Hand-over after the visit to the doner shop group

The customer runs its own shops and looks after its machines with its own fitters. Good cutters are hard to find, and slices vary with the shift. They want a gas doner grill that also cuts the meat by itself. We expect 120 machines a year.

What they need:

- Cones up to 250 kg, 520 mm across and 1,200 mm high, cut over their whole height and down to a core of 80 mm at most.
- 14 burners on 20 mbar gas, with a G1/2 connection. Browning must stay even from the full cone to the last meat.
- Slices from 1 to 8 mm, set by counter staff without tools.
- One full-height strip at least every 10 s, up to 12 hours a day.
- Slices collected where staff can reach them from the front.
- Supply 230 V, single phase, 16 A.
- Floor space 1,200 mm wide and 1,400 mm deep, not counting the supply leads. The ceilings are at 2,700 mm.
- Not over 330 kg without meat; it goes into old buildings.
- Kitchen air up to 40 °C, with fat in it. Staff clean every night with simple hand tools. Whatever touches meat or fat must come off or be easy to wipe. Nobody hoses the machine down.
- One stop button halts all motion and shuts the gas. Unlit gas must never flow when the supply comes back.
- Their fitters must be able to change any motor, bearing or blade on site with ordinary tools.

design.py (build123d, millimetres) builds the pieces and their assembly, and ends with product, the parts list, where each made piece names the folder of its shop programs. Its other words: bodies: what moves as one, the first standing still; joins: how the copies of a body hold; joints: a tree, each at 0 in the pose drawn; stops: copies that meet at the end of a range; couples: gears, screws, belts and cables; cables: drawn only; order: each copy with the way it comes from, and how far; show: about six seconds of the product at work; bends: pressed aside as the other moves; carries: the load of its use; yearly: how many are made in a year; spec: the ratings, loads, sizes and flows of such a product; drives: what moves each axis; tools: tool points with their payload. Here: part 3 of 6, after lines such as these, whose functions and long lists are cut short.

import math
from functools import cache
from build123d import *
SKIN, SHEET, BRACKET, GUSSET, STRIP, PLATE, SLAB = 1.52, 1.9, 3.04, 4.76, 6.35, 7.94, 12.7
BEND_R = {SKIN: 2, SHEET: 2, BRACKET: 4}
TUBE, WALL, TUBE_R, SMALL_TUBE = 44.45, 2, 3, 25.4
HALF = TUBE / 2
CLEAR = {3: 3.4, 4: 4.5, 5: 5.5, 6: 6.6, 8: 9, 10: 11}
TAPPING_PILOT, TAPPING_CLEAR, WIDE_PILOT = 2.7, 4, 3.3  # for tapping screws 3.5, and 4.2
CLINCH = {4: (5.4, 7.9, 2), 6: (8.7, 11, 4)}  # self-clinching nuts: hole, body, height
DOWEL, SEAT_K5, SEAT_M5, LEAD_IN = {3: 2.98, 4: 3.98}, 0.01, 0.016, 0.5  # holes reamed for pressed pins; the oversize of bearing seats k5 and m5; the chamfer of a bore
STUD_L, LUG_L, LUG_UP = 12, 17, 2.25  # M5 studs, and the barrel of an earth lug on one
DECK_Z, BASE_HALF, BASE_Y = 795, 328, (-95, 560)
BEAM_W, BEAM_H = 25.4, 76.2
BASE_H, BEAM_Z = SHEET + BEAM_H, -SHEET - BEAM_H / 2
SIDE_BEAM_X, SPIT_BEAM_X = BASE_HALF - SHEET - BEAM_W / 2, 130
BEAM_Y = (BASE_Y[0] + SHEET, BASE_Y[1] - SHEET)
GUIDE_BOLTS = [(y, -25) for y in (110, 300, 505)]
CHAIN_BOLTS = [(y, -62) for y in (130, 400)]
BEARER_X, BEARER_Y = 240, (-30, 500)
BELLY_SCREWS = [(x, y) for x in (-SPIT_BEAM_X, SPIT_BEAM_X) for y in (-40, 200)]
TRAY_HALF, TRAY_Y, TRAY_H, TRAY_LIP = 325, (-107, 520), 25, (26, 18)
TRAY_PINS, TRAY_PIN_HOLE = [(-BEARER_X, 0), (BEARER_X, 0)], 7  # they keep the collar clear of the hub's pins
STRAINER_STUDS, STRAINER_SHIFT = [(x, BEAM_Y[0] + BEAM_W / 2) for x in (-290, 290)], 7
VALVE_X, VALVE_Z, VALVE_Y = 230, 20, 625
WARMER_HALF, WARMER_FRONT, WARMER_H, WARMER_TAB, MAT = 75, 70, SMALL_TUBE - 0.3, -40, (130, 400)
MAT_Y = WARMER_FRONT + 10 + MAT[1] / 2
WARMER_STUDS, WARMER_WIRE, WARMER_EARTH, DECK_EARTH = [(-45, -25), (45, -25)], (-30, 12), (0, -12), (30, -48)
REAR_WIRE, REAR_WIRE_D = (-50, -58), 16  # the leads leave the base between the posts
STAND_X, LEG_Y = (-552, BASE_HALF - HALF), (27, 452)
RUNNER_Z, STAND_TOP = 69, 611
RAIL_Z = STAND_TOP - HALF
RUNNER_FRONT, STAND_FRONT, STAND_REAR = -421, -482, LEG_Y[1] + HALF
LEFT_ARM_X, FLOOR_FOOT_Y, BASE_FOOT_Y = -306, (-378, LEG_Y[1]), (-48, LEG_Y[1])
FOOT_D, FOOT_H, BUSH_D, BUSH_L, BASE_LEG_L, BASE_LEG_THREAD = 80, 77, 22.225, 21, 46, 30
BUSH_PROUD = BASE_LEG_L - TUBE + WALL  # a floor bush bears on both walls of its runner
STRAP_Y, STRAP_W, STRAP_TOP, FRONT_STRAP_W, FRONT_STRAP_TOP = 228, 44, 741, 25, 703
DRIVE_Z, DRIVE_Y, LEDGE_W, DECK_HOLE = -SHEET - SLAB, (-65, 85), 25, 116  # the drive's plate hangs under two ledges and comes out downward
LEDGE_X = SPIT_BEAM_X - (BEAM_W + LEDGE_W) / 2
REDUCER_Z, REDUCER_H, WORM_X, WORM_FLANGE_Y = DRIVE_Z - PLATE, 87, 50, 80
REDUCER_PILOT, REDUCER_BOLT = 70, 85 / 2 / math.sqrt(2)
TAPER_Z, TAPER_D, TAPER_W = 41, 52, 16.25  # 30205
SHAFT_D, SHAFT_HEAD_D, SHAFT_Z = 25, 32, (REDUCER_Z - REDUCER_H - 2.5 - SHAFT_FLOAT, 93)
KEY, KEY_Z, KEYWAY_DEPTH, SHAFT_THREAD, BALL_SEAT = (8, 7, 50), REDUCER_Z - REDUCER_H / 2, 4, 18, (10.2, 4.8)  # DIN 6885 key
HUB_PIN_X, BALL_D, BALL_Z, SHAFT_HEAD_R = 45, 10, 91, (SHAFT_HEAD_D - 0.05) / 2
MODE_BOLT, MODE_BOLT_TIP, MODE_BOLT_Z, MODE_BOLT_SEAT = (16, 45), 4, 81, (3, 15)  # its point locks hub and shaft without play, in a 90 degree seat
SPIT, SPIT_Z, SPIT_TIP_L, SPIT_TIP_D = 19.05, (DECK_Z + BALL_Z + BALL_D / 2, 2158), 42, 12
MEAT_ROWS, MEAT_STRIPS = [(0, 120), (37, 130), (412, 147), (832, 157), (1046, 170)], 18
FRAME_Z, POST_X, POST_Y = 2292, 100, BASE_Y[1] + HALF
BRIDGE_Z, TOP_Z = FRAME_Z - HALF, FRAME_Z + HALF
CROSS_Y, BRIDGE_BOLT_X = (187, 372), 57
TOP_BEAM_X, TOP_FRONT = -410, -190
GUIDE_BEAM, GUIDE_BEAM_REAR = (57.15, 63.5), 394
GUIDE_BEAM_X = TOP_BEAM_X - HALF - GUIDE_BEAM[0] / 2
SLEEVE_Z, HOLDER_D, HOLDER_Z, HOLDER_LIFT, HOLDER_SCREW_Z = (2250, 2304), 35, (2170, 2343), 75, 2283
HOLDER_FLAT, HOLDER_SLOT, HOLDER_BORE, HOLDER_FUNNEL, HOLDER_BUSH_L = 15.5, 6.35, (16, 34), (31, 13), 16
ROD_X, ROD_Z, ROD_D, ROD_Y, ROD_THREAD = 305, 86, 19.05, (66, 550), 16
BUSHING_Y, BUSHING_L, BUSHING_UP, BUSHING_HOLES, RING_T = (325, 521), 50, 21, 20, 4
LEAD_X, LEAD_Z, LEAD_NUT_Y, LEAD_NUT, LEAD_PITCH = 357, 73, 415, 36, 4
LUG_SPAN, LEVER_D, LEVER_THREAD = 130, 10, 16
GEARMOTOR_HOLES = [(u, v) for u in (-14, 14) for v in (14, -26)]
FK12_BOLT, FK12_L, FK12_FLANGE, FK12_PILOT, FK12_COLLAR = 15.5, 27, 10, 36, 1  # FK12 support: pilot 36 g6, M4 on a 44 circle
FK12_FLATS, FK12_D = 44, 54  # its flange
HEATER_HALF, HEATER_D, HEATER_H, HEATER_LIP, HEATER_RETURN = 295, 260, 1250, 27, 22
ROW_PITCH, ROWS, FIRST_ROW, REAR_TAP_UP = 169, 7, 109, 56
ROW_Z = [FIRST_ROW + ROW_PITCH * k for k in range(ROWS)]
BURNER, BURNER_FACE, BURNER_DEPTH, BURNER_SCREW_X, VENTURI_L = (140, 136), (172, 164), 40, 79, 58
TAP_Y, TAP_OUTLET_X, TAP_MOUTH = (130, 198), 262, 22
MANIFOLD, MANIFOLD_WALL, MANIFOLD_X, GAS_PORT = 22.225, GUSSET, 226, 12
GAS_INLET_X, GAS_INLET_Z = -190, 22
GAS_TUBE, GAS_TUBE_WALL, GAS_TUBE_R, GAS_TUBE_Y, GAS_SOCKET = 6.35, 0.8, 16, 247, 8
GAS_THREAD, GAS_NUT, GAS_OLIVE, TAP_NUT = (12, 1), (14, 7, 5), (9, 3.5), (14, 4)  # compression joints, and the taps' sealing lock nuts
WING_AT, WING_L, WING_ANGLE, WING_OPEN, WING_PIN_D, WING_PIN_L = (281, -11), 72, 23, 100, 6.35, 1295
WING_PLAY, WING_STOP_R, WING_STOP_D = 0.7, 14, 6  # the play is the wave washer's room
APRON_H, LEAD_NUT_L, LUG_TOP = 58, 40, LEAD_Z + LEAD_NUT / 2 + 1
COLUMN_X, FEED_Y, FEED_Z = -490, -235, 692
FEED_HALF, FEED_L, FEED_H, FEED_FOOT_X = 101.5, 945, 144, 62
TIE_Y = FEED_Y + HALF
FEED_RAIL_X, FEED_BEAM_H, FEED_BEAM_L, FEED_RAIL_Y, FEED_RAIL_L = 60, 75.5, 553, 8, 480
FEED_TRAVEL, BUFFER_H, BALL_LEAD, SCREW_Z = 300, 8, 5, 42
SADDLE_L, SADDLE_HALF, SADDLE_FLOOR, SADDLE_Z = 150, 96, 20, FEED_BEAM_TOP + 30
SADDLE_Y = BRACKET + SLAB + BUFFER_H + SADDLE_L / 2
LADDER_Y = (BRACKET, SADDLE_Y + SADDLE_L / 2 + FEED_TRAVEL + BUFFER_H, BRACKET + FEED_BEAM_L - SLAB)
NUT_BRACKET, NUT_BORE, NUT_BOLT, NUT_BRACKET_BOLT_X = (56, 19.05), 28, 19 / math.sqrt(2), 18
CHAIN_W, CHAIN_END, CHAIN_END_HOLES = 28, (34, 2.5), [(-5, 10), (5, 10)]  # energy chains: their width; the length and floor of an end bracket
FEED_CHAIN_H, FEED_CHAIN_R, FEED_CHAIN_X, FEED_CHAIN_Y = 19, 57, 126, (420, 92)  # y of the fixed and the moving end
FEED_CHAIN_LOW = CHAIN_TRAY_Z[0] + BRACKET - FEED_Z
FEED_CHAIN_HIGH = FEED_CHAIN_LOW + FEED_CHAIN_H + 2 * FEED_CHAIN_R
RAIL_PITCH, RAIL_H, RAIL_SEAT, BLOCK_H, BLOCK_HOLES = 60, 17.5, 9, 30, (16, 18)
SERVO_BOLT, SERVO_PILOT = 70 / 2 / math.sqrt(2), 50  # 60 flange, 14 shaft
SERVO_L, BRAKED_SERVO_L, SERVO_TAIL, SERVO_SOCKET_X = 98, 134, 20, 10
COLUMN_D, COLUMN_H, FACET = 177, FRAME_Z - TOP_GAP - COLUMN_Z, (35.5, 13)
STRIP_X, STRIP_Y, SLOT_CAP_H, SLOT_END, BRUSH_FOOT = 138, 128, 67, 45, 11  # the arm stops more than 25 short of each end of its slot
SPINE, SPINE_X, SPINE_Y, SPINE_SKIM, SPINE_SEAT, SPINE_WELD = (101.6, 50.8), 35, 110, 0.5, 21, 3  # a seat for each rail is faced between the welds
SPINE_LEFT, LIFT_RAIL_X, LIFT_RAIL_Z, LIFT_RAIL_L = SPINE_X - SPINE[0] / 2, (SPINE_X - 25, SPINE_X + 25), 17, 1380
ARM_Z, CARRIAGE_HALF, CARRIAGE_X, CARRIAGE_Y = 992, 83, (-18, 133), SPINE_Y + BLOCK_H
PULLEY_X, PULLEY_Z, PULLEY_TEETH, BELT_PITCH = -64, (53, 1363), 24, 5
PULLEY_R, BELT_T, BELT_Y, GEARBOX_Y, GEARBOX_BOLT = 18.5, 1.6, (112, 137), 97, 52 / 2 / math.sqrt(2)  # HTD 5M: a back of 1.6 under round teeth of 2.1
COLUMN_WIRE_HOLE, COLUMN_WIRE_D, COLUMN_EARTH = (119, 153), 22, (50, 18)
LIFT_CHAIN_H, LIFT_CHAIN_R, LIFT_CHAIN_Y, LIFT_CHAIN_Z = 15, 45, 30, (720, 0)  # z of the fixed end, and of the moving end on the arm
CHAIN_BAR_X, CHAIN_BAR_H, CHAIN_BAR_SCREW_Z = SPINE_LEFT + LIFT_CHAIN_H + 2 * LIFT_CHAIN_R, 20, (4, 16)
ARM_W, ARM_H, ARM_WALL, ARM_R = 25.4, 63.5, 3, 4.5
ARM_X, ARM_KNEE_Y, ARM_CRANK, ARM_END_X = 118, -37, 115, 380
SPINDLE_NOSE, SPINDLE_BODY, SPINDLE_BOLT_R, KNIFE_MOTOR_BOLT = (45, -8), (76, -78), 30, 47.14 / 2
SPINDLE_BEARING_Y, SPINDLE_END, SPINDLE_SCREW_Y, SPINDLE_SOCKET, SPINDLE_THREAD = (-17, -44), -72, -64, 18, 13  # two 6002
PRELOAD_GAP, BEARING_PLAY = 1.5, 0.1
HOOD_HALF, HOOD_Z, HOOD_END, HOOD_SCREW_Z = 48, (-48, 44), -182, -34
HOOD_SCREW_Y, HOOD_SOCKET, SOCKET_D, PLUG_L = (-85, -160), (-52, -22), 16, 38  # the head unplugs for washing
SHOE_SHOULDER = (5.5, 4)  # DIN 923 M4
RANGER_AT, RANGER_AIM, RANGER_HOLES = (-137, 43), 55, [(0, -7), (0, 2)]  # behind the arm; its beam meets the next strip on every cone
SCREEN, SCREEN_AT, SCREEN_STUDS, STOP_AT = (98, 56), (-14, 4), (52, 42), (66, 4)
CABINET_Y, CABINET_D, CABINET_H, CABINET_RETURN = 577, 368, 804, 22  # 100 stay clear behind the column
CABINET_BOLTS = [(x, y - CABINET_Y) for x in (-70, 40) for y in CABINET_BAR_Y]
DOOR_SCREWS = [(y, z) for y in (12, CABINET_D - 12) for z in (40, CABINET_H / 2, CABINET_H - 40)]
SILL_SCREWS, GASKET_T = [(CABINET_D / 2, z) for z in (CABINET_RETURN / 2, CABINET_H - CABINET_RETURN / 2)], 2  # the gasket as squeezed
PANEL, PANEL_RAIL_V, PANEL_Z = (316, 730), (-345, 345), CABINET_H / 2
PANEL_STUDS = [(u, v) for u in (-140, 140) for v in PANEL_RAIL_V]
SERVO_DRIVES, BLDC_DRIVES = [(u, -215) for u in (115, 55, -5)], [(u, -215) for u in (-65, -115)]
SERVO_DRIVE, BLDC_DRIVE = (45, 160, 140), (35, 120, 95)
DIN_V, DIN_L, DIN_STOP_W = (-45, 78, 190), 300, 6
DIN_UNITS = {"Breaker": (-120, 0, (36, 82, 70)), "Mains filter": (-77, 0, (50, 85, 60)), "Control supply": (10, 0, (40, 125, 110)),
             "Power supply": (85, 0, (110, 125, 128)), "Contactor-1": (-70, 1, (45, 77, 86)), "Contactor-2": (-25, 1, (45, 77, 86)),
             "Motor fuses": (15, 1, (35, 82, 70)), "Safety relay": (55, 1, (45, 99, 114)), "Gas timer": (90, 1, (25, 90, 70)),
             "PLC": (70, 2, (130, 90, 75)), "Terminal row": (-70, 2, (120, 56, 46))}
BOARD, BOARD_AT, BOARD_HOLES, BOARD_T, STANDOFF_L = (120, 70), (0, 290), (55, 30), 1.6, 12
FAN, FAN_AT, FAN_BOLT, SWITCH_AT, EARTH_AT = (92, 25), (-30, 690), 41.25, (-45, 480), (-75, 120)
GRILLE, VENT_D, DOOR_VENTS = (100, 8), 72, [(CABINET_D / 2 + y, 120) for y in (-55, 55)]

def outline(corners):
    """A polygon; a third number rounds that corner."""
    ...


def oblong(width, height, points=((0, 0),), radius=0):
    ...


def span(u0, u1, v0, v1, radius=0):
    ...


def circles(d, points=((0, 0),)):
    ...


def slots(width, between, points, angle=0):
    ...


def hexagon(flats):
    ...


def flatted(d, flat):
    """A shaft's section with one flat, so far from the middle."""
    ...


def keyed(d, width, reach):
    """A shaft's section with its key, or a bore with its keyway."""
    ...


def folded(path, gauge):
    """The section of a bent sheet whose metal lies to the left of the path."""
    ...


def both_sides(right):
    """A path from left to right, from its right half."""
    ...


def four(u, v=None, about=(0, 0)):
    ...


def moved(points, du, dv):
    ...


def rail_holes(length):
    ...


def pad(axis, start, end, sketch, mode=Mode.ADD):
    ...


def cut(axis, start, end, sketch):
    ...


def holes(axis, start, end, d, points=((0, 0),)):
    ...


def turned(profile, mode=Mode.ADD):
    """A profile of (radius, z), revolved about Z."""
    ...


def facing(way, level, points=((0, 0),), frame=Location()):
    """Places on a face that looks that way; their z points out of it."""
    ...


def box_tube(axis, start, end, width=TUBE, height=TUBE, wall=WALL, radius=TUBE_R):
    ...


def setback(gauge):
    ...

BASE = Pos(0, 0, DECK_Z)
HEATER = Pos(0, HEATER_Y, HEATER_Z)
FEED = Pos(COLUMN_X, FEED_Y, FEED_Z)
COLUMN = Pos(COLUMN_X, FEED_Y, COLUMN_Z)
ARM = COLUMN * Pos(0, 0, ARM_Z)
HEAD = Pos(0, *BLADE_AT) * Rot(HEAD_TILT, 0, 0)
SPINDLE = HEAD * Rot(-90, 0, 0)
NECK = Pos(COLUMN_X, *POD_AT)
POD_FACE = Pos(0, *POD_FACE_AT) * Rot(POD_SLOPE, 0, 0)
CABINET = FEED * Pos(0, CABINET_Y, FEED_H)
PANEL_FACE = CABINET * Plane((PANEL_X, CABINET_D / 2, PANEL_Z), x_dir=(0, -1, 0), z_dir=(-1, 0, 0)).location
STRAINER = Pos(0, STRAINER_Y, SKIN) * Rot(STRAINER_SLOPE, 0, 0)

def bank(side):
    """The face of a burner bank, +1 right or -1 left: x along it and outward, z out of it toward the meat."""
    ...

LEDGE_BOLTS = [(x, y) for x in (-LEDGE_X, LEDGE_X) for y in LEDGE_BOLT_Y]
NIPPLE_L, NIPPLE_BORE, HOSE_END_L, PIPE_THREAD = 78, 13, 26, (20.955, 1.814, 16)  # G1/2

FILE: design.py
# The cabinet

def make_cabinet_shell():
    side, rear = FEED_HALF, CABINET_D
    with BuildPart() as shell:
        pad("Z", 0, CABINET_H, folded([(-side, CABINET_RETURN), (-side, 0), (side, 0), (side, rear), (-side, rear), (-side, rear - CABINET_RETURN)],
                                      SKIN))
        holes("X", -side, SKIN - side, TAPPING_PILOT, DOOR_SCREWS)
        holes("Y", rear - SKIN, rear, VENT_D, [FAN_AT])
        holes("Y", rear - SKIN, rear, CLEAR[4], four(FAN_BOLT, about=FAN_AT) + moved([(-18, 0), (18, 0)], *SWITCH_AT))
        holes("Y", rear - SKIN, rear, 10, [SWITCH_AT])
    return shell.part


def cabinet_plan():
    return span(SKIN - FEED_HALF, FEED_HALF - SKIN, SKIN, CABINET_D - SKIN, BEND_R[SKIN] + 0.5)


def make_cabinet_floor():
    with BuildPart() as floor:
        pad("Z", 0, BRACKET, cabinet_plan())
        holes("Z", 0, BRACKET, CLEAR[6], CABINET_BOLTS)
        cut("Z", 0, BRACKET, span(-55, 60, 80, 320, 15))
    return floor.part


def make_cabinet_roof():
    with BuildPart() as roof:
        pad("Z", 0, SKIN, span(-FEED_HALF - 10, FEED_HALF, 0, CABINET_D, setback(SKIN)))  # it overhangs the door
    return roof.part


def make_door_sill():
    with BuildPart() as sill:
        pad("X", 0, SKIN, oblong(CABINET_D - 2 * CABINET_RETURN, CABINET_RETURN))
        holes("X", 0, SKIN, TAPPING_PILOT)
    return sill.part


GRILLE_SCREWS = [hole for at in DOOR_VENTS for hole in four(FAN_BOLT, about=at)]


def make_cabinet_door():
    with BuildPart() as door:
        pad("X", -SKIN, 0, span(3, CABINET_D - 3, 0, CABINET_H - 0.5, 3))
        holes("X", -SKIN, 0, TAPPING_CLEAR, DOOR_SCREWS + SILL_SCREWS)
        holes("X", -SKIN, 0, VENT_D, DOOR_VENTS)
        holes("X", -SKIN, 0, WIDE_PILOT, GRILLE_SCREWS)
    return door.part


def make_panel_rail():
    with BuildPart() as rail:
        box_tube("X", -PANEL[0] / 2, PANEL[0] / 2, SMALL_TUBE, SMALL_TUBE)
    return rail.part


def lug_holes(places, size):
    return [(u, v + side * (size[1] / 2 + 6)) for u, v in places for side in (-1, 1)]


DRIVE_SCREWS = lug_holes(SERVO_DRIVES, SERVO_DRIVE) + lug_holes(BLDC_DRIVES, BLDC_DRIVE)
DIN_SCREWS = [(u, v) for u in (-143, 0, 143) for v in DIN_V]


def make_mounting_panel():
    with BuildPart() as panel:
        pad("Z", -GUSSET, 0, oblong(*PANEL, radius=4))
        holes("Z", -GUSSET, 0, CLEAR[6], PANEL_STUDS)
        holes("Z", -GUSSET, 0, 4, DRIVE_SCREWS + DIN_SCREWS)
        holes("Z", -GUSSET, 0, 4.2, four(*BOARD_HOLES, about=BOARD_AT))
    return panel.part


def make_interface_board():
    with BuildPart() as board:
        pad("Z", 0, BOARD_T, oblong(*BOARD))
        holes("Z", 0, BOARD_T, 3.2, four(*BOARD_HOLES))
    return board.part


# Standard parts

def shank(d, length):
    lead = min(0.12 * d, 0.6)
    return [(0, -length), (d / 2 - lead, -length), (d / 2, lead - length), (d / 2, 0)]


@cache
def make_cap_screw(d, length):
    head, key = {3: (5.5, 2.5), 4: (7, 3), 5: (8.5, 4), 6: (10, 5), 8: (13, 6), 10: (16, 8)}[d]
    with BuildPart() as screw:
        turned([*shank(d, length), (head / 2, 0), (head / 2, 0.9 * d), (head / 2 - 0.08 * d, d), (0, d)])
        cut("Z", 0.45 * d, d, hexagon(key))
    return screw.part


@cache
def make_button_screw(d, length):
    head, key = {3: (5.7, 2), 4: (7.6, 2.5), 5: (9.5, 3), 6: (10.5, 4), 8: (14, 5)}[d]
    with BuildPart() as screw:
        turned([*shank(d, length), (head / 2, 0), (head / 2, 0.08 * d), (0.42 * head, 0.36 * d, 0.5 * d), (0.62 * key, 0.55 * d), (0, 0.55 * d)])
        cut("Z", 0.22 * d, d, hexagon(key))
    return screw.part


@cache
def make_hex_screw(d, length):
    with BuildPart() as screw:
        turned([*shank(d, length), (0, 0)])
        pad("Z", 0, 0.7 * d, hexagon(d + 3))
    return screw.part


@cache
def make_tapping_screw(d, length):
    with BuildPart() as screw:
        turned([(0, -length), (0.1 * d, -length), (d / 2, 0.8 * d - length), (d / 2, 0), (0.94 * d, 0), (0.94 * d, 0.48 * d), (0.64 * d, 0.83 * d),
                (0, 0.83 * d)])
        for size in ((d, 0.8), (0.8, d)):
            cut("Z", 0.38 * d, d, oblong(*size))
    return screw.part


@cache
def make_set_screw(d, length):
    with BuildPart() as screw:
        turned([*shank(d, length), (0, 0)])
        cut("Z", -2.3, 0, hexagon(d / 2))
    return screw.part


@cache
def make_nut(d, collar=0):
    flats, height = {3: (5.5, 2.4), 5: (8, 4.7), 6: (10, 5.2), 8: (13, 6.8), 10: (16, 8.4)}[d]
    with BuildPart() as nut:
        pad("Z", 0, height, hexagon(flats))
        if collar:
            pad("Z", height, height + collar, circles(0.9 * flats))
        holes("Z", 0, height + collar, d)
    return nut.part


@cache
def make_thin_nut(d, flats, height):
    with BuildPart() as nut:
        pad("Z", 0, height, hexagon(flats))
        holes("Z", 0, height, d)
    return nut.part

@cache
def make_clinch_nut(d):
    hole, body, height = CLINCH[d]
    with BuildPart() as nut:
        turned([(d / 2, -0.9), (hole / 2, -0.9), (hole / 2, 0), (body / 2, 0), (body / 2, height), (d / 2, height)])
    return nut.part


def make_knurled_nut():
    """DIN 466, M5."""
    with BuildPart() as nut:
        turned([(2.5, 0), (5, 0), (5, 6.5), (10, 6.5), (10, 11.5), (2.5, 11.5)])
    return nut.part


def make_wave_spring():
    height, gauge, r = PRELOAD_GAP + 0.2, 0.4, 15.75
    with BuildPart() as spring:
        with BuildSketch(Plane.XZ):
            with BuildLine():
                for up in (0, gauge):
                    ThreePointArc((-r, up), (0, height - gauge + up), (r, up))
                for side in (-r, r):
                    Line((side, 0), (side, gauge))
            make_face()
        extrude(amount=r, both=True)
        pad("Z", 0, height, circles(2 * r - 0.1), Mode.INTERSECT)
        holes("Z", 0, height, 26.5)
    return spring.part


@cache
def make_ring(bore, outside, width):
    """Washers, bearing rings, seals, bushes and buffers."""
    with BuildPart() as ring:
        pad("Z", 0, width, circles(outside))
        holes("Z", 0, width, bore)
    return ring.part


@cache
def make_pin(d, length):
    with BuildPart() as pin:
        turned([(0, 0), (0.4 * d, 0), (d / 2, 0.1 * d), (d / 2, length - 0.1 * d), (0.4 * d, length), (0, length)])
    return pin.part


@cache
def make_stud(d, length):
    with BuildPart() as stud:
        turned([(0, 0), (d / 2, 0), (d / 2, length - 0.1 * d), (0.4 * d, length), (0, length)])
    return stud.part


@cache
def make_thumb_screw(d, length):
    """DIN 464, with a knurled head."""
    with BuildPart() as screw:
        turned([*shank(d, length), (d, 0), (d, 1.5 * d), (2 * d, 1.5 * d), (2 * d, 2.4 * d), (0, 2.4 * d)])
    return screw.part


def make_wing_screw():
    with BuildPart() as screw:
        turned([*shank(6, 12), (5, 0), (4, 8), (0, 8)])
        pad("Z", 2, 16, oblong(24, 3, radius=1))
    return screw.part


def make_blade_screw():
    with BuildPart() as screw:
        turned([*shank(6, 10), (9.8, 0), (9.8, 1), (7, 2.5), (0, 2.5)])
        cut("Z", 0.8, 2.5, oblong(14, 1.6))
    return screw.part


def make_shoulder_screw():
    """DIN 923; its shoulder bears on the origin."""
    d, length = SHOE_SHOULDER
    with BuildPart() as screw:
        turned([*shank(4, 5), (d / 2, 0), (d / 2, length), (4.25, length), (4.25, length + 2.4), (0, length + 2.4)])
        cut("Z", length + 1.2, length + 2.4, oblong(9, 1))
    return screw.part


def make_cone_screw():
    """ISO 4027, with a 90 degree point."""
    (d, length), tip = MODE_BOLT, MODE_BOLT_TIP / 2
    with BuildPart() as screw:
        turned([(0, -length), (tip, -length), (d / 2, d / 2 - tip - length), (d / 2, -1), (d / 2 - 1, 0), (0, 0)])
        cut("Z", -10, 0, hexagon(d / 2))
    return screw.part


def make_ball():
    with BuildPart() as ball:
        Sphere(BALL_D / 2)
    return ball.part


def make_key():
    with BuildPart() as key:
        pad("X", 0, KEY[1], slots(KEY[0], KEY[2] - KEY[0], [(0, 0)], 90))
    return key.part


def make_ball_lever():
    """A ball on a shank; the shoulder above its M8 end is the origin."""
    reach = 32
    with BuildPart() as knob:
        with Locations((0, 0, reach)):
            Sphere(12.5)
        turned([*shank(8, LEVER_THREAD), (LEVER_D / 2, 0), (LEVER_D / 2, reach), (0, reach)])
    return knob.part


def make_foot_pad():
    with BuildPart() as foot:
        turned([(0, 0), (FOOT_D / 2, 0, 1.5), (FOOT_D / 2, 8, 4), (14, 18, 6), (7, 18), (7, 10), (0, 10)])
    return foot.part


def make_foot_stem():
    with BuildPart() as stem:
        turned([(0, 10), (7, 10), (7, 26), (6, 26), (6, FOOT_H - 1), (5, FOOT_H), (0, FOOT_H)])
        pad("Z", 24, 32, hexagon(14))
    return stem.part


def make_buffer(d):
    r = d / 2
    with BuildPart() as buffer:
        turned([*shank(4, 10), (r, 0), (r, BUFFER_H - 1), (r - 1, BUFFER_H), (0, BUFFER_H)])
    return buffer.part


def make_sensor(length):
    """An M8 barrel; its sensing face is the origin."""
    with BuildPart() as sensor:
        turned([(0, 0), (3.6, 0), (4, 0.4), (4, length - 3), (2.5, length), (0, length)])
    return sensor.part


def make_grommet(hole, bore, wall):
    with BuildPart() as grommet:
        turned([(bore / 2, -2), (hole / 2 + 2.5, -2), (hole / 2 + 2.5, 0), (hole / 2, 0), (hole / 2, wall), (hole / 2 + 1, wall),
                (hole / 2 - 0.5, wall + 2), (bore / 2, wall + 2)])
    return grommet.part


def make_blanking_plug():
    with BuildPart() as plug:
        turned([(0, -6), (3, -6), (3.6, -5), (3.6, 0), (5, 0), (5, 1.2), (0, 1.2)])
    return plug.part


def make_gland():
    with BuildPart() as gland:
        turned([(3.25, -8), (6, -8), (6, 5.5), (8.35, 5.5), (8.35, 17), (6, 22), (3.25, 22)])
        pad("Z", 0, 3.5, hexagon(15))
        holes("Z", 0, 3.5, 6.5)
    return gland.part


def make_head_socket():
    r = SOCKET_D / 2
    with BuildPart() as socket:
        turned([(0, -7), (r, -7), (r, 0), (10, 0), (10, 2), (r, 2), (r, 10), (6, 10), (6, 3), (0, 3)])
        pad("Z", 3, 10, span(5, 6.5, -1, 1))  # key
    return socket.part


def make_head_plug():
    r = SOCKET_D / 2
    with BuildPart() as plug:
        turned([(0, 10), (r, 10), (r, 3), (9.25, 3), (9.25, 14), (7, 15), (7, PLUG_L - 6), (5, PLUG_L), (0, PLUG_L)])
    return plug.part


def make_tie_mount():
    with BuildPart() as mount:
        pad("Z", 0, 1, oblong(19, 19, radius=2))
        pad("Z", 1, 2.5, oblong(10, 10))
        cut("X", -5, 5, span(-2.5, 2.5, 1, 1.8))
    return mount.part


def make_chain_end(height):
    """The end bracket of an energy chain, which leaves toward -y; the cables are tied to its comb."""
    (length, floor), half = CHAIN_END, CHAIN_W / 2
    with BuildPart() as end:
        pad("Z", 0, floor, span(-half, half, 0, length))
        for side in (-1, 1):
            pad("X", side * half, side * (half - 3), outline([(0, 0), (16, 0), (16, height, 6), (0, height)]))
        cut("Z", 0, floor, oblong(2.5, 10, [(x, length - 5) for x in (-7, 0, 7)]))
        holes("Z", 0, floor, CLEAR[4], CHAIN_END_HOLES)
    return end.part


def make_slot_brush():
    foot, tip = STRIP_X - SKIN, FEED_HALF + 0.5
    with BuildPart() as brush:
        pad("Z", SLOT_END + 0.5, COLUMN_H - SLOT_END - 0.5,
            outline([(tip, STRIP_Y), (foot, STRIP_Y), (foot, STRIP_Y + BRUSH_FOOT), (foot - 1.5, STRIP_Y + BRUSH_FOOT), (foot - 1.5, STRIP_Y + 1.5),
                     (tip, STRIP_Y + 1.5)]))
        cut("Y", STRIP_Y, STRIP_Y + 2, span(tip, ARM_X + ARM_W / 2, ARM_Z - ARM_H / 2, ARM_Z + ARM_H / 2))
    return brush.part


def make_hose_end():
    """A G1/2 swivel nut and its ferrule; the flat seal's face is the origin."""
    with BuildPart() as end:
        pad("Z", -12, 4, hexagon(24))
        pad("Z", 4, HOSE_END_L, circles(21))
        holes("Z", -12, 0, PIPE_THREAD[0])
        holes("Z", 0, HOSE_END_L, GAS_PORT)
    return end.part


def make_gas_nut():
    """The mouth of the boss that it screws on is the origin."""
    flats, thread, cap = GAS_NUT
    with BuildPart() as nut:
        pad("Z", -thread, cap, hexagon(flats))
        holes("Z", -thread, GAS_OLIVE[1], GAS_THREAD[0])
        holes("Z", 0, cap, GAS_TUBE + 0.15)
    return nut.part


def make_earth_lug():
    with BuildPart() as lug:
        pad("Z", 0, 1, slots(10, 8, [(0, 4)], 90))
        pad("Y", 7, LUG_L, circles(4.5, [(0, 2.25)]))
        holes("Z", 0, 1, 5.3)
    return lug.part


def make_meat():
    with BuildPart() as meat:
        for z, r in MEAT_ROWS:
            with BuildSketch(Plane.XY.offset(z)):
                RegularPolygon(r, MEAT_STRIPS)
        loft(ruled=True)
        cut("Z", 0, MEAT_ROWS[-1][0], oblong(SPIT + 0.05, SPIT + 0.05))
    return meat.part


# Bought units

def rail_section(width, height, play=0):
    half, groove = width / 2 + play, 0.14 * width
    return outline(both_sides([(half, 0), (half, 0.35 * height + play), (half - groove, 0.5 * height), (half - groove, 0.6 * height),
                               (half, 0.75 * height - play), (half, height + play)]))


def make_rail(length):
    places = [(0, y) for y in rail_holes(length)]
    with BuildPart() as rail:
        pad("Y", 0, length, rail_section(20, RAIL_H))
        holes("Z", 0, RAIL_H, 6, places)
        holes("Z", RAIL_SEAT, RAIL_H, 9.5, places)
    return rail.part


def make_rail_block():
    with BuildPart() as block:
        pad("Y", -25.25, 25.25, span(-22, 22, 4.6, BLOCK_H))
        pad("Y", -38.75, 38.75, span(-21, 21, 4.6, BLOCK_H - 1, 2))
        cut("Y", -40, 40, rail_section(20, RAIL_H, 0.05))
        holes("Z", BLOCK_H - 7, BLOCK_H, 5, four(*BLOCK_HOLES))
    return block.part


def make_bushing_block(side_play=0):
    with BuildPart() as block:
        pad("Y", -BUSHING_L / 2, BUSHING_L / 2, outline(both_sides([(27, BUSHING_UP), (27, BUSHING_UP - 35), (15, BUSHING_UP - 35), (10, -20)])))
        cut("Y", -BUSHING_L, BUSHING_L, slots(ROD_D + 0.05, 2 * side_play, [(0, 0)]) if side_play else circles(ROD_D + 0.05))
        holes("Z", -20, BUSHING_UP, CLEAR[5], four(BUSHING_HOLES))
    return block.part


def make_servo(length):
    with BuildPart() as servo:
        pad("Z", -length, 0, oblong(60, 60, radius=3))
        cut("Z", -length, -8, oblong(21, 21, four(30), 4))
        pad("Z", 0, 3, circles(SERVO_PILOT - 0.03))
        pad("Z", -length - 12, -length, circles(50))
        pad("Z", -length - SERVO_TAIL, -length, circles(14, both_sides([(SERVO_SOCKET_X, 0)])))  # keyed plugs for power and encoder
        holes("Z", -8, 0, CLEAR[5], four(SERVO_BOLT))
        holes("Z", -20, 3, 14.1)
    return servo.part


def make_motor_shaft(d, length):
    with BuildPart() as shaft:
        pad("Z", -19.9, 4, circles(d))
        pad("Z", 4, length, flatted(d, d / 2 - 0.5))
    return shaft.part


def make_reducer():
    middle = [(WORM_X, -REDUCER_H / 2)]
    with BuildPart() as case:
        pad("Z", -REDUCER_H, 0, span(-60, 84, -60, 60, 12))
        pad("Z", 0, 2.5, circles(REDUCER_PILOT - 0.02))
        pad("Y", 60, WORM_FLANGE_Y, circles(56, middle))
        pad("Y", WORM_FLANGE_Y - 10, WORM_FLANGE_Y, oblong(66, 66, middle, 4))
        holes("Z", -REDUCER_H, 2.5, 40.1)
        holes("Z", -REDUCER_H / 2 - 12.1, -REDUCER_H / 2 + 12.1, 81)
        holes("Y", -30, WORM_FLANGE_Y, 20.1, middle)
        holes("Y", WORM_FLANGE_Y - 3.5, WORM_FLANGE_Y, SERVO_PILOT, middle)
        holes("Y", WORM_FLANGE_Y - 10, WORM_FLANGE_Y, 5, four(SERVO_BOLT, about=middle[0]))
        holes("Z", -16, 0, 8, four(REDUCER_BOLT))
    return case.part


def make_worm_wheel():
    with BuildPart() as wheel:
        pad("Z", -REDUCER_H - 2.5, 2.5, circles(40))
        pad("Z", -REDUCER_H / 2 - 12, -REDUCER_H / 2 + 12, circles(79))
        holes("Z", -REDUCER_H - 3, 3, SHAFT_D)
        cut("Z", -REDUCER_H - 3, 3, span(0, 15.8, -KEY[0] / 2, KEY[0] / 2))
    return wheel.part


def make_input_shaft(length):
    """The hollow input of a gearbox, in the motor's frame; it clamps the motor's shaft."""
    with BuildPart() as shaft:
        pad("Z", 4, length, circles(20))
        cut("Z", 4, 31, flatted(14, 6.5))
    return shaft.part


GEARBOX_TOWER = (-54, 50)


def make_gearbox():
    tower = [(0, GEARBOX_TOWER[0])]
    with BuildPart() as case:
        pad("Y", -84, 0, oblong(60, 60, radius=4))
        pad("Z", 0, GEARBOX_TOWER[1], oblong(60, 60, tower, 3))
        pad("Y", 0, 3, circles(40))
        holes("Y", -62.1, 3, 17.1)
        holes("Z", 8, GEARBOX_TOWER[1], 20.1, tower)
        holes("Z", GEARBOX_TOWER[1] - 3.5, GEARBOX_TOWER[1], SERVO_PILOT, tower)
        holes("Z", GEARBOX_TOWER[1] - 12, GEARBOX_TOWER[1], 5, four(SERVO_BOLT, about=tower[0]))
        holes("Y", -11, 0, 5, four(GEARBOX_BOLT))
    return case.part


def make_gearbox_output():
    with BuildPart() as shaft:
        pad("Z", -62, 4, circles(17))
        pad("Z", 4, 42, circles(14))
        pad("Z", 14, 39, keyed(14, 5, 9))
    return shaft.part


def toothed_pulley():
    width = BELT_Y[1] - BELT_Y[0]
    pad("Z", -1, width + 1, circles(2 * PULLEY_R))
    with BuildSketch() as gaps:
        with PolarLocations(PULLEY_R - 0.6, PULLEY_TEETH):
            Circle(1.5)
    cut("Z", -1, width + 1, gaps.sketch)
    for z in (-3, width + 1):
        pad("Z", z, z + 2, circles(43))


def make_pulley():
    with BuildPart() as pulley:
        toothed_pulley()
        cut("Z", -3, 30, keyed(14, 5, 9.3))
        holes("X", 0, 20, 4, [(0, 12.5)])
    return pulley.part


def make_idler():
    with BuildPart() as idler:
        toothed_pulley()
        holes("Z", -3, 30, 15.1)
    return idler.part


def make_idler_sleeve():
    low = GEARBOX_Y + PLATE - BELT_Y[0]
    with BuildPart() as sleeve:
        turned([(5.05, low), (10, low), (10, -3.1), (7.5, -3.1), (7.5, 28.1), (10, 28.1), (10, 30), (5.05, 30)])
    return sleeve.part


def make_belt():
    between = PULLEY_Z[1] - PULLEY_Z[0]
    with BuildPart() as belt:
        pad("Y", *BELT_Y, slots(2 * (PULLEY_R + BELT_T), between, [(0, between / 2)], 90))
        cut("Y", *BELT_Y, slots(2 * PULLEY_R, between, [(0, between / 2)], 90))
    return belt.part


def make_screw_support():
    with BuildPart() as support:
        pad("Z", 0, FK12_FLANGE, circles(FK12_D))
        pad("Z", 0, FK12_FLANGE, oblong(FK12_FLATS, FK12_FLATS), Mode.INTERSECT)
        pad("Z", FK12_FLANGE, FK12_L, circles(FK12_PILOT - 0.03))
        holes("Z", 0, FK12_L, 19.1)
        holes("Z", 8, 20, 24.1)
        holes("Z", 0, FK12_FLANGE, CLEAR[4], four(FK12_BOLT))
    return support.part


def make_support_sleeve():
    """The inner rings and their two collars, which the lock nut clamps against the screw's shoulder."""
    start, end = -FK12_COLLAR, FK12_L + FK12_COLLAR
    with BuildPart() as sleeve:
        turned([(6, start), (9.5, start), (9.5, 8.05), (12, 8.05), (12, 19.95), (9.5, 19.95), (9.5, end), (6, end)])
    return sleeve.part


def make_coupling(bore):
    """A clamp coupling, with a 10 bore for the screw at one end and the motor's flatted shaft at the other."""
    with BuildPart() as coupling:
        pad("Z", 0, 30, circles(25))
        cut("Z", 0, 14.5, flatted(10, 4.5))
        cut("Z", 15.5, 30, flatted(bore, bore / 2 - 0.5))
    return coupling.part


JOURNAL = (12 + SEAT_K5) / 2
FEED_MOTOR_Y = LADDER_Y[2] + SLAB
FEED_COUPLING_Y, FEED_SUPPORT_Y = FEED_MOTOR_Y - 46, LADDER_Y[1] - FK12_FLANGE
FEED_LOCK_Y, LEAD_LOCK_Y = FEED_SUPPORT_Y + FK12_L + FK12_COLLAR, ROD_Y[0] - FK12_COLLAR


def make_ball_screw():
    shoulder, thread = FEED_SUPPORT_Y - FK12_COLLAR, (FEED_LOCK_Y - 2, FEED_COUPLING_Y - 1)
    with BuildPart() as screw:
        turned([(0, 5), (5 + SEAT_K5 / 2, 5), (5 + SEAT_K5 / 2, 14), (7.5, 14), (7.5, 17), (8, 17), (8, shoulder), (JOURNAL, shoulder),
                (JOURNAL, thread[0]), (6, thread[0]), (6, thread[1]), (0, thread[1])])
        pad("Z", thread[1], FEED_COUPLING_Y + 14, flatted(10, 4.5))
    return screw.part


def make_ball_nut():
    with BuildPart() as nut:
        pad("Z", 0, 10, circles(48))
        pad("Z", 0, 10, oblong(40, 50), Mode.INTERSECT)
        pad("Z", -32, 0, circles(27.97))
        holes("Z", -32, 10, 16.1)
        holes("Z", 0, 10, CLEAR[5], four(NUT_BOLT))
    return nut.part


LEAD_FRONT, LEAD_COUPLING_Y = ROD_Y[0] - 12, ROD_Y[1] - 33


def make_lead_screw():
    shoulder, thread = ROD_Y[0] + FK12_L + FK12_COLLAR, LEAD_LOCK_Y + 2
    with BuildPart() as screw:
        turned([(0, LEAD_FRONT), (6, LEAD_FRONT), (6, thread), (JOURNAL, thread), (JOURNAL, shoulder), (10, shoulder), (10, LEAD_COUPLING_Y - 12),
                (0, LEAD_COUPLING_Y - 12)])
        pad("Z", LEAD_COUPLING_Y - 12, LEAD_COUPLING_Y + 14, flatted(10, 4.5))
        holes("Z", LEAD_FRONT, LEAD_FRONT + LEVER_THREAD + 2, 8)
    return screw.part


def make_lead_nut():
    with BuildPart() as nut:
        pad("Y", -LEAD_NUT_L / 2, LEAD_NUT_L / 2, oblong(LEAD_NUT, LEAD_NUT, radius=2))
        holes("Y", -LEAD_NUT_L, LEAD_NUT_L, 20.1)
        holes("X", LEAD_NUT / 2 - 6, LEAD_NUT, 8.6)
    return nut.part


def make_gearmotor():
    with BuildPart() as motor:
        pad("Y", 0, 40, span(-20, 20, -36, 22, 4))
        pad("Z", -98, -36, circles(38, [(0, 20)]))
        holes("Y", 0, 20, 8.1)
        holes("Y", 0, 10, 4, GEARMOTOR_HOLES)
    return motor.part


def make_knife_motor():
    with BuildPart() as motor:
        pad("Z", -5, 0, oblong(57, 57, radius=4))
        pad("Z", -90, -5, circles(57))
        pad("Z", 0, 2, circles(38.06))
        holes("Z", -20, 2, 8.1)
        holes("Z", -5, 0, CLEAR[4], four(KNIFE_MOTOR_BOLT))
    return motor.part


def make_ranger():
    with BuildPart() as sensor:
        pad("Z", 0, 44, span(-10, 10, -11, 15, 2))
        holes("Y", 14, 15, 9, [(0, 13), (0, 31)])
        holes("Z", 0, 8, 3, RANGER_HOLES)
    return sensor.part


def make_taper_cup():
    with BuildPart() as cup:
        turned([(20, 0), (TAPER_D / 2, 0), (TAPER_D / 2, 13), (23.5, 13)])
    return cup.part


def make_taper_cone():
    with BuildPart() as cone:
        turned([(12.5, 1.25), (20.3, 1.25), (23.46, 13), (18, TAPER_W), (12.5, TAPER_W)])
    return cone.part


VENTURI = Plane((0, 0, -BURNER_DEPTH), z_dir=bank(1).to_local_coords(bank(1).origin + Vector(0, 1, 0)))


def make_burner():
    with BuildPart() as burner:
        pad("Z", 0, 1.5, oblong(*BURNER_FACE, radius=4))
        pad("Z", -BURNER_DEPTH, 7, oblong(*BURNER, radius=6))
        extrude(VENTURI.offset(-8) * circles(26), amount=VENTURI_L - 12)
        extrude(VENTURI * circles(GAS_THREAD[0]), amount=VENTURI_L)
        cut("Z", -8, 7, oblong(BURNER[0] - 6, BURNER[1] - 8))
        cut("Z", 3 - BURNER_DEPTH, -8, oblong(BURNER[0] - 16, BURNER[1] - 16))
        extrude(VENTURI.offset(-14) * circles(4), amount=VENTURI_L + 14, mode=Mode.SUBTRACT)
        extrude(VENTURI.offset(VENTURI_L) * circles(GAS_TUBE), amount=-GAS_SOCKET, mode=Mode.SUBTRACT)
        holes("Z", 0, 2, TAPPING_CLEAR, [(-BURNER_SCREW_X, 0), (BURNER_SCREW_X, 0)])
    return burner.part


def make_plaque():
    with BuildPart() as plaque:
        pad("Z", -8, 3, oblong(BURNER[0] - 6, BURNER[1] - 8))
        cut("Z", 1.5, 3, oblong(1.5, BURNER[1]))
        holes("Z", -8, 3, 3, [(x, y) for x in (-33, 33) for y in (-40, 0, 40)])  # the flame ports
    return plaque.part


def make_mesh():
    with BuildPart() as mesh:
        pad("Z", 7, 7.6, oblong(*BURNER, radius=6))
        with BuildSketch() as eyes:
            for columns, rows in ((7, 10), (6, 9)):
                with GridLocations(19, 12.8, columns, rows):
                    Polygon((-8.4, 0), (0, -5.6), (8.4, 0), (0, 5.6))
        cut("Z", 7, 7.6, eyes.sketch)
    return mesh.part


TAP_FACE = MANIFOLD_X + MANIFOLD / 2
TAP_BODY_L, TAP_STUB, TAP_LUG, TAP_OUTLET = 50, 5, 3, TAP_OUTLET_X - TAP_FACE


def make_tap():
    """Along z from the manifold's face; its outlet points along x."""
    with BuildPart() as tap:
        pad("Z", TAP_STUB, TAP_BODY_L - 8, oblong(20, 20, radius=3))
        pad("Z", TAP_STUB, TAP_BODY_L, circles(18))
        pad("Z", -TAP_STUB, TAP_STUB, circles(10))
        pad("Z", TAP_BODY_L, TAP_BODY_L + 3, circles(18))
        cut("Z", TAP_BODY_L, TAP_BODY_L + 3, span(-TAP_LUG / 2, 10, -TAP_LUG / 2, 10))  # the quarter turn between full and off
        pad("X", 0, TAP_MOUTH, circles(GAS_THREAD[0], [(0, TAP_OUTLET)]))
        holes("Z", -TAP_STUB, 14, 5)
        holes("Z", 14, TAP_BODY_L + 3, 12.06)
        holes("X", 0, TAP_MOUTH, 4, [(0, TAP_OUTLET)])
        holes("X", TAP_MOUTH - GAS_SOCKET, TAP_MOUTH, GAS_TUBE, [(0, TAP_OUTLET)])
    return tap.part


def make_tap_plug():
    with BuildPart() as plug:
        pad("Z", 14, TAP_BODY_L, circles(12))
        pad("Z", TAP_BODY_L, TAP_BODY_L + 14, circles(8))
        pad("Z", TAP_BODY_L + 0.3, TAP_BODY_L + 3, keyed(8, TAP_LUG, 8.5))
        pad("Z", TAP_BODY_L + 14, TAP_BODY_L + 30, flatted(8, 2.5))
        holes("Z", 14, TAP_OUTLET + 2.5, 5)
        holes("X", 0, 7, 4, [(0, TAP_OUTLET)])
    return plug.part


def make_tap_knob():
    with BuildPart() as knob:
        turned([(0, -2), (22, -2), (22, 4), (17, 8), (0, 8)])
        pad("Z", 8, 14, circles(32))
        pad("Z", 8, 32, oblong(14, 34, radius=5))
        cut("Z", -2, 16, flatted(8, 2.42))  # its spring presses on the flat
        holes("Z", -2, 0, 8)
    return knob.part


def make_gas_valve():
    with BuildPart() as valve:
        pad("Z", 0, 34, oblong(64, 40, radius=4))
        pad("Z", 34, 72, oblong(34, 30, [(6, 0)], 5))
        pad("Y", 20, 34, circles(30, [(12, 17)]))
        pad("X", -50, -32, circles(PIPE_THREAD[0], [(0, 17)]))
        holes("Y", 20, 34, PIPE_THREAD[0], [(12, 17)])
        holes("Y", -6, 20, 12, [(12, 17)])
        holes("X", -50, 12, 12, [(0, 17)])
        holes("Z", 0, 9, 5, [(-12, 0), (12, 0)])
    return valve.part


def make_heating_mat():
    with BuildPart() as mat:
        pad("Z", -1.5, 0, oblong(*MAT, radius=8))
        pad("Z", -15, -1.5, oblong(24, 30, [(WARMER_WIRE[0], MAT[1] / 2 - 20)], 4))
    return mat.part


def make_screen():
    with BuildPart() as screen:
        pad("Z", -3, 0, oblong(114, 94, radius=4))
        pad("Z", -28, -3, oblong(112, 72, radius=3))
        pad("Z", 0, 1, oblong(SCREEN[0] - 0.6, SCREEN[1] - 0.6, radius=1.5))
        holes("Z", -3, 0, CLEAR[3], four(*SCREEN_STUDS))
    return screen.part


def make_stop_button():
    with BuildPart() as button:
        turned([(0, -14), (11, -14), (11, 0), (14.5, 0), (14.5, 6), (9, 7), (9, 14), (16, 15), (16, 21, 3), (8, 25), (0, 25)])
    return button.part


def make_stop_contacts():
    with BuildPart() as block:
        pad("Z", -42, 0, oblong(29, 38, radius=3))
        holes("Z", -14, 0, 22)
    return block.part


def make_drive(size):
    width, height, depth = size
    with BuildPart() as drive:
        pad("Z", 0, depth, oblong(width, height, radius=2))
        pad("Z", 0, 2, oblong(width, height + 24, radius=2))
        cut("Z", 4, 0.45 * depth, oblong(3, height, [(u, 0) for u in (width / 2 - 4, width / 2 - 10)]))
        pad("Z", depth, depth + 10, oblong(14, 0.3 * height, [(0, -0.28 * height), (0, 0.28 * height)]))
        holes("Z", 0, 2, CLEAR[4], lug_holes([(0, 0)], size))
    return drive.part


def make_din_rail():
    """EN 60715, 35 x 7.5."""
    with BuildPart() as rail:
        pad("X", -DIN_L / 2, DIN_L / 2, outline(both_sides([(13.5, 0), (13.5, 6.5), (17.5, 6.5), (17.5, 7.5), (12.5, 7.5), (12.5, 1)])))
        holes("Z", 0, 1, CLEAR[4], {(u, 0) for u, v in DIN_SCREWS})
    return rail.part


def din_foot():
    return outline(both_sides([(15.5, 4), (15.5, 6.5), (17.5, 6.5), (17.5, 7.5)]))


def make_din_unit(name):
    width, height, depth = DIN_UNITS[name][2]
    with BuildPart() as unit:
        pad("X", -width / 2, width / 2, outline(both_sides([(height / 2, 4), (height / 2, depth - 16), (height / 2 - 14, depth - 16),
                                                            (height / 2 - 14, depth)])))
        cut("X", -width, width, din_foot())
        count = int(width // 11)
        holes("Z", depth - 20, depth, 4.6, [(10 * (k - (count - 1) / 2), side * (height / 2 - 7)) for k in range(count) for side in (-1, 1)])
    return unit.part


def make_din_stop():
    with BuildPart() as stop:
        pad("X", -DIN_STOP_W / 2, DIN_STOP_W / 2, span(-22, 22, 4, 35))
        cut("X", -DIN_STOP_W, DIN_STOP_W, din_foot())
    return stop.part


def make_fan(side, depth, bolt):
    with BuildPart() as fan:
        pad("Z", 0, depth, oblong(side, side, radius=side / 18))
        holes("Z", 0, depth, 0.92 * side)
        pad("Z", 0, depth, circles(0.4 * side))
        for size in ((0.96 * side, side / 18), (side / 18, 0.96 * side)):
            pad("Z", 0, 3, oblong(*size))
        holes("Z", 0, depth, 3.2, four(bolt))
    return fan.part


def make_grille():
    side, depth = GRILLE
    with BuildPart() as grille:
        pad("Z", 0, depth, oblong(side, side, radius=5))
        cut("Z", 0, 3, oblong(VENT_D, VENT_D))
        for y in range(-36, 29, 8):
            cut("X", -VENT_D / 2, VENT_D / 2, outline([(y, 3), (y + 5, 3), (y + 10, depth), (y + 5, depth)]))
        holes("Z", 0, depth, CLEAR[4], four(FAN_BOLT))
    return grille.part


def make_door_gasket():
    with BuildPart() as gasket:
        pad("X", -GASKET_T, 0, span(4, CABINET_D - 4, 1, CABINET_H - 1))
        cut("X", -GASKET_T, 0, span(CABINET_RETURN, CABINET_D - CABINET_RETURN, CABINET_RETURN, CABINET_H - CABINET_RETURN))
        holes("X", -GASKET_T, 0, TAPPING_CLEAR, DOOR_SCREWS + SILL_SCREWS)
    return gasket.part


def make_main_switch():
    with BuildPart() as switch:
        pad("Z", -55, 0, oblong(48, 48, radius=4))
        pad("Z", 0, 18, oblong(6, 6))
        holes("Z", -9, 0, 4, [(-18, 0), (18, 0)])
    return switch.part


def make_switch_handle():
    with BuildPart() as handle:
        pad("Z", 5, 11, circles(44))
        pad("Z", 11, 30, oblong(11, 44, radius=4))
        cut("Z", 5, 18, oblong(5.9, 5.9))  # grips the spindle
    return handle.part


def make_inlet():
    with BuildPart() as inlet:
        pad("Z", 0, 3, oblong(54, 30, radius=5))
        pad("Z", -28, 0, oblong(32, 24, radius=2))
        cut("Z", -17, 3, oblong(28, 20, radius=2))
        pad("Z", -17, -4, oblong(5, 2, [(-6.5, -4), (6.5, -4), (0, 4)]))
        holes("Z", 0, 3, CLEAR[3], [(-22, 0), (22, 0)])
    return inlet.part


# Where the copies stand

def either_side(half, points, frame):
    return facing("-X", -half, points, frame) + facing("+X", half, points, frame)


def on_feed_screw(way, y):
    return facing(way, y, [(0, SCREW_Z)], FEED)


def on_spine(x, z):
    return COLUMN * Plane((x, SPINE_Y, z), x_dir=(-1, 0, 0), z_dir=(0, 1, 0)).location


def on_din_rail(name):
    return [PANEL_FACE * Pos(u, DIN_V[row], 0) for unit, (u, row, size) in DIN_UNITS.items() if unit.split("-")[0] == name]


def din_stop_at(name, side):
    u, row, size = DIN_UNITS[name]
    return u + side * (size[0] + DIN_STOP_W) / 2, DIN_V[row]


def above(places, height):
    return [at * Pos(0, 0, height) for at in places]


def chain_screws(ends):
    return [at for end in ends for at in facing("+Z", CHAIN_END[1], CHAIN_END_HOLES, end)]


FLOOR_FEET = [(x, y) for x in STAND_X for y in FLOOR_FOOT_Y]
BASE_FEET = [(x, y) for x in (-SIDE_BEAM_X, SIDE_BEAM_X) for y in BASE_FOOT_Y]
FEED_FEET = [(COLUMN_X + x, y) for x in (-FEED_FOOT_X, FEED_FOOT_X) for y in (TIE_Y, LEG_Y[1])]
FEET = facing("+Z", 0, FLOOR_FEET) + facing("+Z", STAND_TOP + SHEET, BASE_FEET + FEED_FEET)
FOOT_NUTS = (facing("-Z", RUNNER_Z - HALF - BUSH_PROUD, FLOOR_FEET) + facing("-Z", -BASE_H - BASE_LEG_L, BASE_FEET, BASE)
             + facing("-Z", FEED_Z - BUSH_L, FEED_FEET))
GUIDE_BEAM_Z = FRAME_Z + GUIDE_BEAM[1] / 2
FRAME_BOLTS = [(0, y) for y in CROSS_Y] + [(x, POST_Y) for x in (-BRIDGE_BOLT_X, BRIDGE_BOLT_X)]
SPIT_MOTOR = facing("-Y", WORM_FLANGE_Y, [(WORM_X, REDUCER_Z - REDUCER_H / 2)], BASE)
RODS = both_sides([(ROD_X, ROD_Z)])
LEAD_SUPPORT = facing("+Y", ROD_Y[0], [(LEAD_X, LEAD_Z)], BASE)
TAPS = facing("+X", TAP_FACE, [(y, z + up) for y, up in zip(TAP_Y, (0, REAR_TAP_UP)) for z in ROW_Z], HEATER)
BURNERS = [HEATER * Pos(0, 0, z) * bank(side).location for side in (1, -1) for z in ROW_Z]
GAS_JOINTS = [at * Pos(TAP_MOUTH, 0, TAP_OUTLET) * Rot(0, 90, 0) for at in TAPS] + [at * VENTURI.offset(VENTURI_L).location for at in BURNERS]
WINGS, WING_MIDDLE = facing("+Z", 0, both_sides([WING_AT]), HEATER), (HEATER_H - WING_PLAY) / 2
FEED_RAILS, SADDLE = (-FEED_RAIL_X, FEED_RAIL_X), FEED * Pos(0, SADDLE_Y, SADDLE_Z)
SADDLE_SIDES = [FEED * Pos(0, SADDLE_Y, 0) * Rot(0, 0, turn) for turn in (180, 0)]
FEED_SUPPORT = on_feed_screw("+Y", FEED_SUPPORT_Y)
FEED_CHAIN_ENDS = [FEED * Pos(FEED_CHAIN_X, FEED_CHAIN_Y[0], FEED_CHAIN_LOW), FEED * Pos(FEED_CHAIN_X, FEED_CHAIN_Y[1], FEED_CHAIN_HIGH) * Rot(0, 180, 0)]

LIFT_CHAIN_ENDS = (facing("+X", SPINE_LEFT, [(LIFT_CHAIN_Y, LIFT_CHAIN_Z[0])], COLUMN)
                   + [ARM * Plane((CHAIN_BAR_X, LIFT_CHAIN_Y, LIFT_CHAIN_Z[1]), x_dir=(0, -1, 0), z_dir=(-1, 0, 0)).location])
GEARBOX = COLUMN * Pos(PULLEY_X, GEARBOX_Y, PULLEY_Z[0])
LIFT_MOTOR = facing("-Z", GEARBOX_TOWER[1], [(0, GEARBOX_TOWER[0])], GEARBOX)
PULLEYS = facing("+Y", BELT_Y[0], [(PULLEY_X, z) for z in PULLEY_Z], COLUMN)
SPINDLE_BEARINGS = [SPINDLE * Pos(0, 0, y - 9) for y in SPINDLE_BEARING_Y]
DOOR_FACE = -FEED_HALF - GASKET_T - SKIN
HEAD_SOCKET = facing("-X", -HOOD_HALF, [HOOD_SOCKET], HEAD)
POD_FRONT = NECK * POD_FACE
STRAINER_FIXINGS, WARMER_FIXINGS = facing("+Z", 0, STRAINER_STUDS, BASE), facing("+Y", BASE_Y[1], WARMER_STUDS, BASE)
PANEL_FIXINGS = facing("+Z", -GUSSET, PANEL_STUDS, PANEL_FACE)
WELDED_EARTHS = facing("+Z", BRACKET, [EARTH_AT], CABINET) + facing("+Y", BASE_Y[1] + SKIN, [WARMER_EARTH], BASE) + facing("+Z", SLAB, [COLUMN_EARTH],
        COLUMN)
EARTHS = WELDED_EARTHS + facing("+Y", BASE_Y[1], [DECK_EARTH], BASE)
SECOND_LUGS = {1: 180, 4: 90}  # these studs pass the earth on, by a second lug that is turned so far
EARTH_LUGS = above(EARTHS, 0.6) + [EARTHS[k - 1] * Pos(0, 0, 1.6) * Rot(0, 0, turn) for k, turn in SECOND_LUGS.items()]
GAS_INLET = facing("+Y", TAP_Y[1] + MANIFOLD / 2, [(GAS_INLET_X, GAS_INLET_Z)], HEATER)
VALVE = BASE * Pos(VALVE_X, VALVE_Y, VALVE_Z)
VALVE_OUTLET = facing("-X", -50, [(0, 17)], VALVE)

PLACES = {
    # Stand
    "Runner": [Pos(x, RUNNER_FRONT + SHEET, RUNNER_Z) for x in STAND_X],
    "Leg": [Pos(x, y, RUNNER_Z + HALF) for x in STAND_X for y in LEG_Y],
    "Cross rail": [Pos(STAND_X[0] + HALF, y, z) for z in (RUNNER_Z + TUBE, RAIL_Z) for y in LEG_Y],
    "Right arm": [Pos(STAND_X[1], STAND_FRONT + SHEET, RAIL_Z)],
    "Left arm": [Pos(LEFT_ARM_X, STAND_FRONT + SHEET, RAIL_Z)],
    "Left rail": [Pos(STAND_X[0], TIE_Y + HALF, RAIL_Z)],
    "Front tie": [Pos(COLUMN_X, TIE_Y, RAIL_Z)],
    "Bearer": [Pos(COLUMN_X + FEED_FOOT_X, TIE_Y + HALF, RAIL_Z)],
    "Stand cap": (facing("-Y", RUNNER_FRONT + SHEET, [(x, RUNNER_Z) for x in STAND_X])
                  + facing("-Y", STAND_FRONT + SHEET, [(LEFT_ARM_X, RAIL_Z), (STAND_X[1], RAIL_Z)])
                  + facing("+Y", STAND_REAR - SHEET, [(x, z) for z in (RUNNER_Z, RAIL_Z) for x in STAND_X])
                  + either_side(FEED_FOOT_X + HALF - SHEET, [(TIE_Y, RAIL_Z)], Pos(COLUMN_X, 0, 0))),
    "Stand sleeve": facing("+X", BASE_HALF, [(STRAP_Y, RAIL_Z)]) + facing("-Y", FEED_Y, [(COLUMN_X, RAIL_Z)]),
    "Foot cup": [Pos(x, y, STAND_TOP) for x, y in BASE_FEET + FEED_FEET],
    "Foot bush": [Pos(x, y, FEED_Z - BUSH_L) for x, y in FEED_FEET],
    "Foot pad": FEET,
    "Foot stem": FEET,
    "Foot nut": FOOT_NUTS,
    # Base, posts and holder
    "Deck": [BASE * Pos(0, sum(BASE_Y) / 2, 0)],
    "Deck stud": above(STRAINER_FIXINGS + WARMER_FIXINGS + EARTHS[-1:], -SHEET),
    "Side beam": [BASE * Pos(x, 0, BEAM_Z) for x in (-SIDE_BEAM_X, SIDE_BEAM_X)],
    "Beam sleeve": either_side(SIDE_BEAM_X + BEAM_W / 2, GUIDE_BOLTS + CHAIN_BOLTS, BASE),
    "Cross beam": [BASE * Pos(0, y, BEAM_Z) for y in (BEAM_Y[0] + BEAM_W / 2, BEAM_Y[1] - BEAM_W / 2)],
    "Spit beam": [BASE * Pos(x, 0, BEAM_Z) for x in (-SPIT_BEAM_X, SPIT_BEAM_X)],
    "Drive ledge": [BASE * Pos(x, 0, DRIVE_Z) for x in (-LEDGE_X, LEDGE_X)],
    "Drive plate": [BASE * Pos(0, 0, REDUCER_Z)],
    "Ledge screw": facing("-Z", REDUCER_Z, LEDGE_BOLTS, BASE),
    "Base leg": [BASE * Pos(x, y, -BASE_H - BASE_LEG_L) for x, y in BASE_FEET],
    "Floor bush": [Pos(x, y, RUNNER_Z - HALF - BUSH_PROUD) for x, y in FLOOR_FEET],
    "Tray bearer": [BASE * Pos(x, BEARER_Y[0], SMALL_TUBE / 2) for x in (-BEARER_X, BEARER_X)],
    "Side strap": [Pos(BASE_HALF, STRAP_Y, RAIL_Z)],
    "Valve bracket": [BASE * Pos(VALVE_X, BASE_Y[1], VALVE_Z)],
    "Post": [BASE * Pos(side * POST_X, POST_Y, -BASE_H) * Rot(0, 0, 90 - 90 * side) for side in (-1, 1)],
    "Post bridge": [Pos(0, POST_Y, BRIDGE_Z)],
    "Holder arm": [Pos(0, 0, BRIDGE_Z)],
    "Post cap": facing("-Z", -BASE_H, [(-POST_X, POST_Y), (POST_X, POST_Y)], BASE) + facing("-Y", HALF - 1 + SHEET, [(0, BRIDGE_Z)]),
    "Bridge sleeve": facing("+Z", FRAME_Z, FRAME_BOLTS),
    "Holder sleeve": [Pos(0, 0, SLEEVE_Z[0])],
    "Holder pin": [Pos(0, 0, HOLDER_Z[0])],
    "Holder bush": [Pos(0, 0, HOLDER_Z[0] + HOLDER_FUNNEL[1])],
    "Holder screw": facing("+X", HOLDER_FLAT + 12, [(0, HOLDER_SCREW_Z)]),
    "Belly cover": [BASE * Pos(0, 0, -BASE_H)],
    "Belly screw": facing("-Z", -BASE_H - SKIN, BELLY_SCREWS, BASE),
    "Drip tray": [BASE * Pos(0, 0, SMALL_TUBE)],
    "Tray collar": [BASE * Pos(0, 0, SMALL_TUBE + SKIN)],
    "Tray end": [BASE * Pos(0, TRAY_Y[1], SMALL_TUBE)],
    "Tray pin": facing("-Z", SMALL_TUBE, TRAY_PINS, BASE),
    "Meat pan": [Pos(0, 0, STAND_TOP)],
    "Pan side": [Pos(x, 0, STAND_TOP) for x in (-BASE_HALF, BASE_HALF - SKIN)],
    "Heating mat": [BASE * Pos(0, MAT_Y, WARMER_H - SKIN)],
    "Warmer": [BASE * Pos(0, 0, WARMER_H)],
    "Warmer nut": above(WARMER_FIXINGS, SKIN),
    "Warmer gland": facing("+Y", BASE_Y[1] + SKIN, [WARMER_WIRE], BASE),
    "Gland nut": facing("-Y", BASE_Y[1], [WARMER_WIRE], BASE),
    "Base grommet": facing("-Y", BASE_Y[1], [REAR_WIRE], BASE),
    "Strainer": [BASE * STRAINER],
    "Strainer nut": above(STRAINER_FIXINGS, SKIN),
    "Strap bolt": facing("+X", BASE_HALF + BRACKET, [(STRAP_Y, RAIL_Z)]) + facing("-Y", FEED_Y - BRACKET, [(COLUMN_X, RAIL_Z)]),
    "Strap nut": facing("-X", BASE_HALF - TUBE, [(STRAP_Y, RAIL_Z)]) + facing("+Y", FEED_Y + TUBE, [(COLUMN_X, RAIL_Z)]),
    "Gas valve": [VALVE],
    "Valve hose end": VALVE_OUTLET,
    "Valve screw": facing("-Z", VALVE_Z - BRACKET, moved([(-12, 0), (12, 0)], VALVE_X, VALVE_Y), BASE),
    # Top frame
    "Top beam": [Pos(TOP_BEAM_X, TOP_FRONT + SHEET, TOP_Z)],
    "Guide beam": [Pos(GUIDE_BEAM_X, TOP_FRONT + SHEET, GUIDE_BEAM_Z)],
    "Top cross": [Pos(0, y, TOP_Z) for y in CROSS_Y],
    "Rear cross": [Pos(0, POST_Y, TOP_Z)],
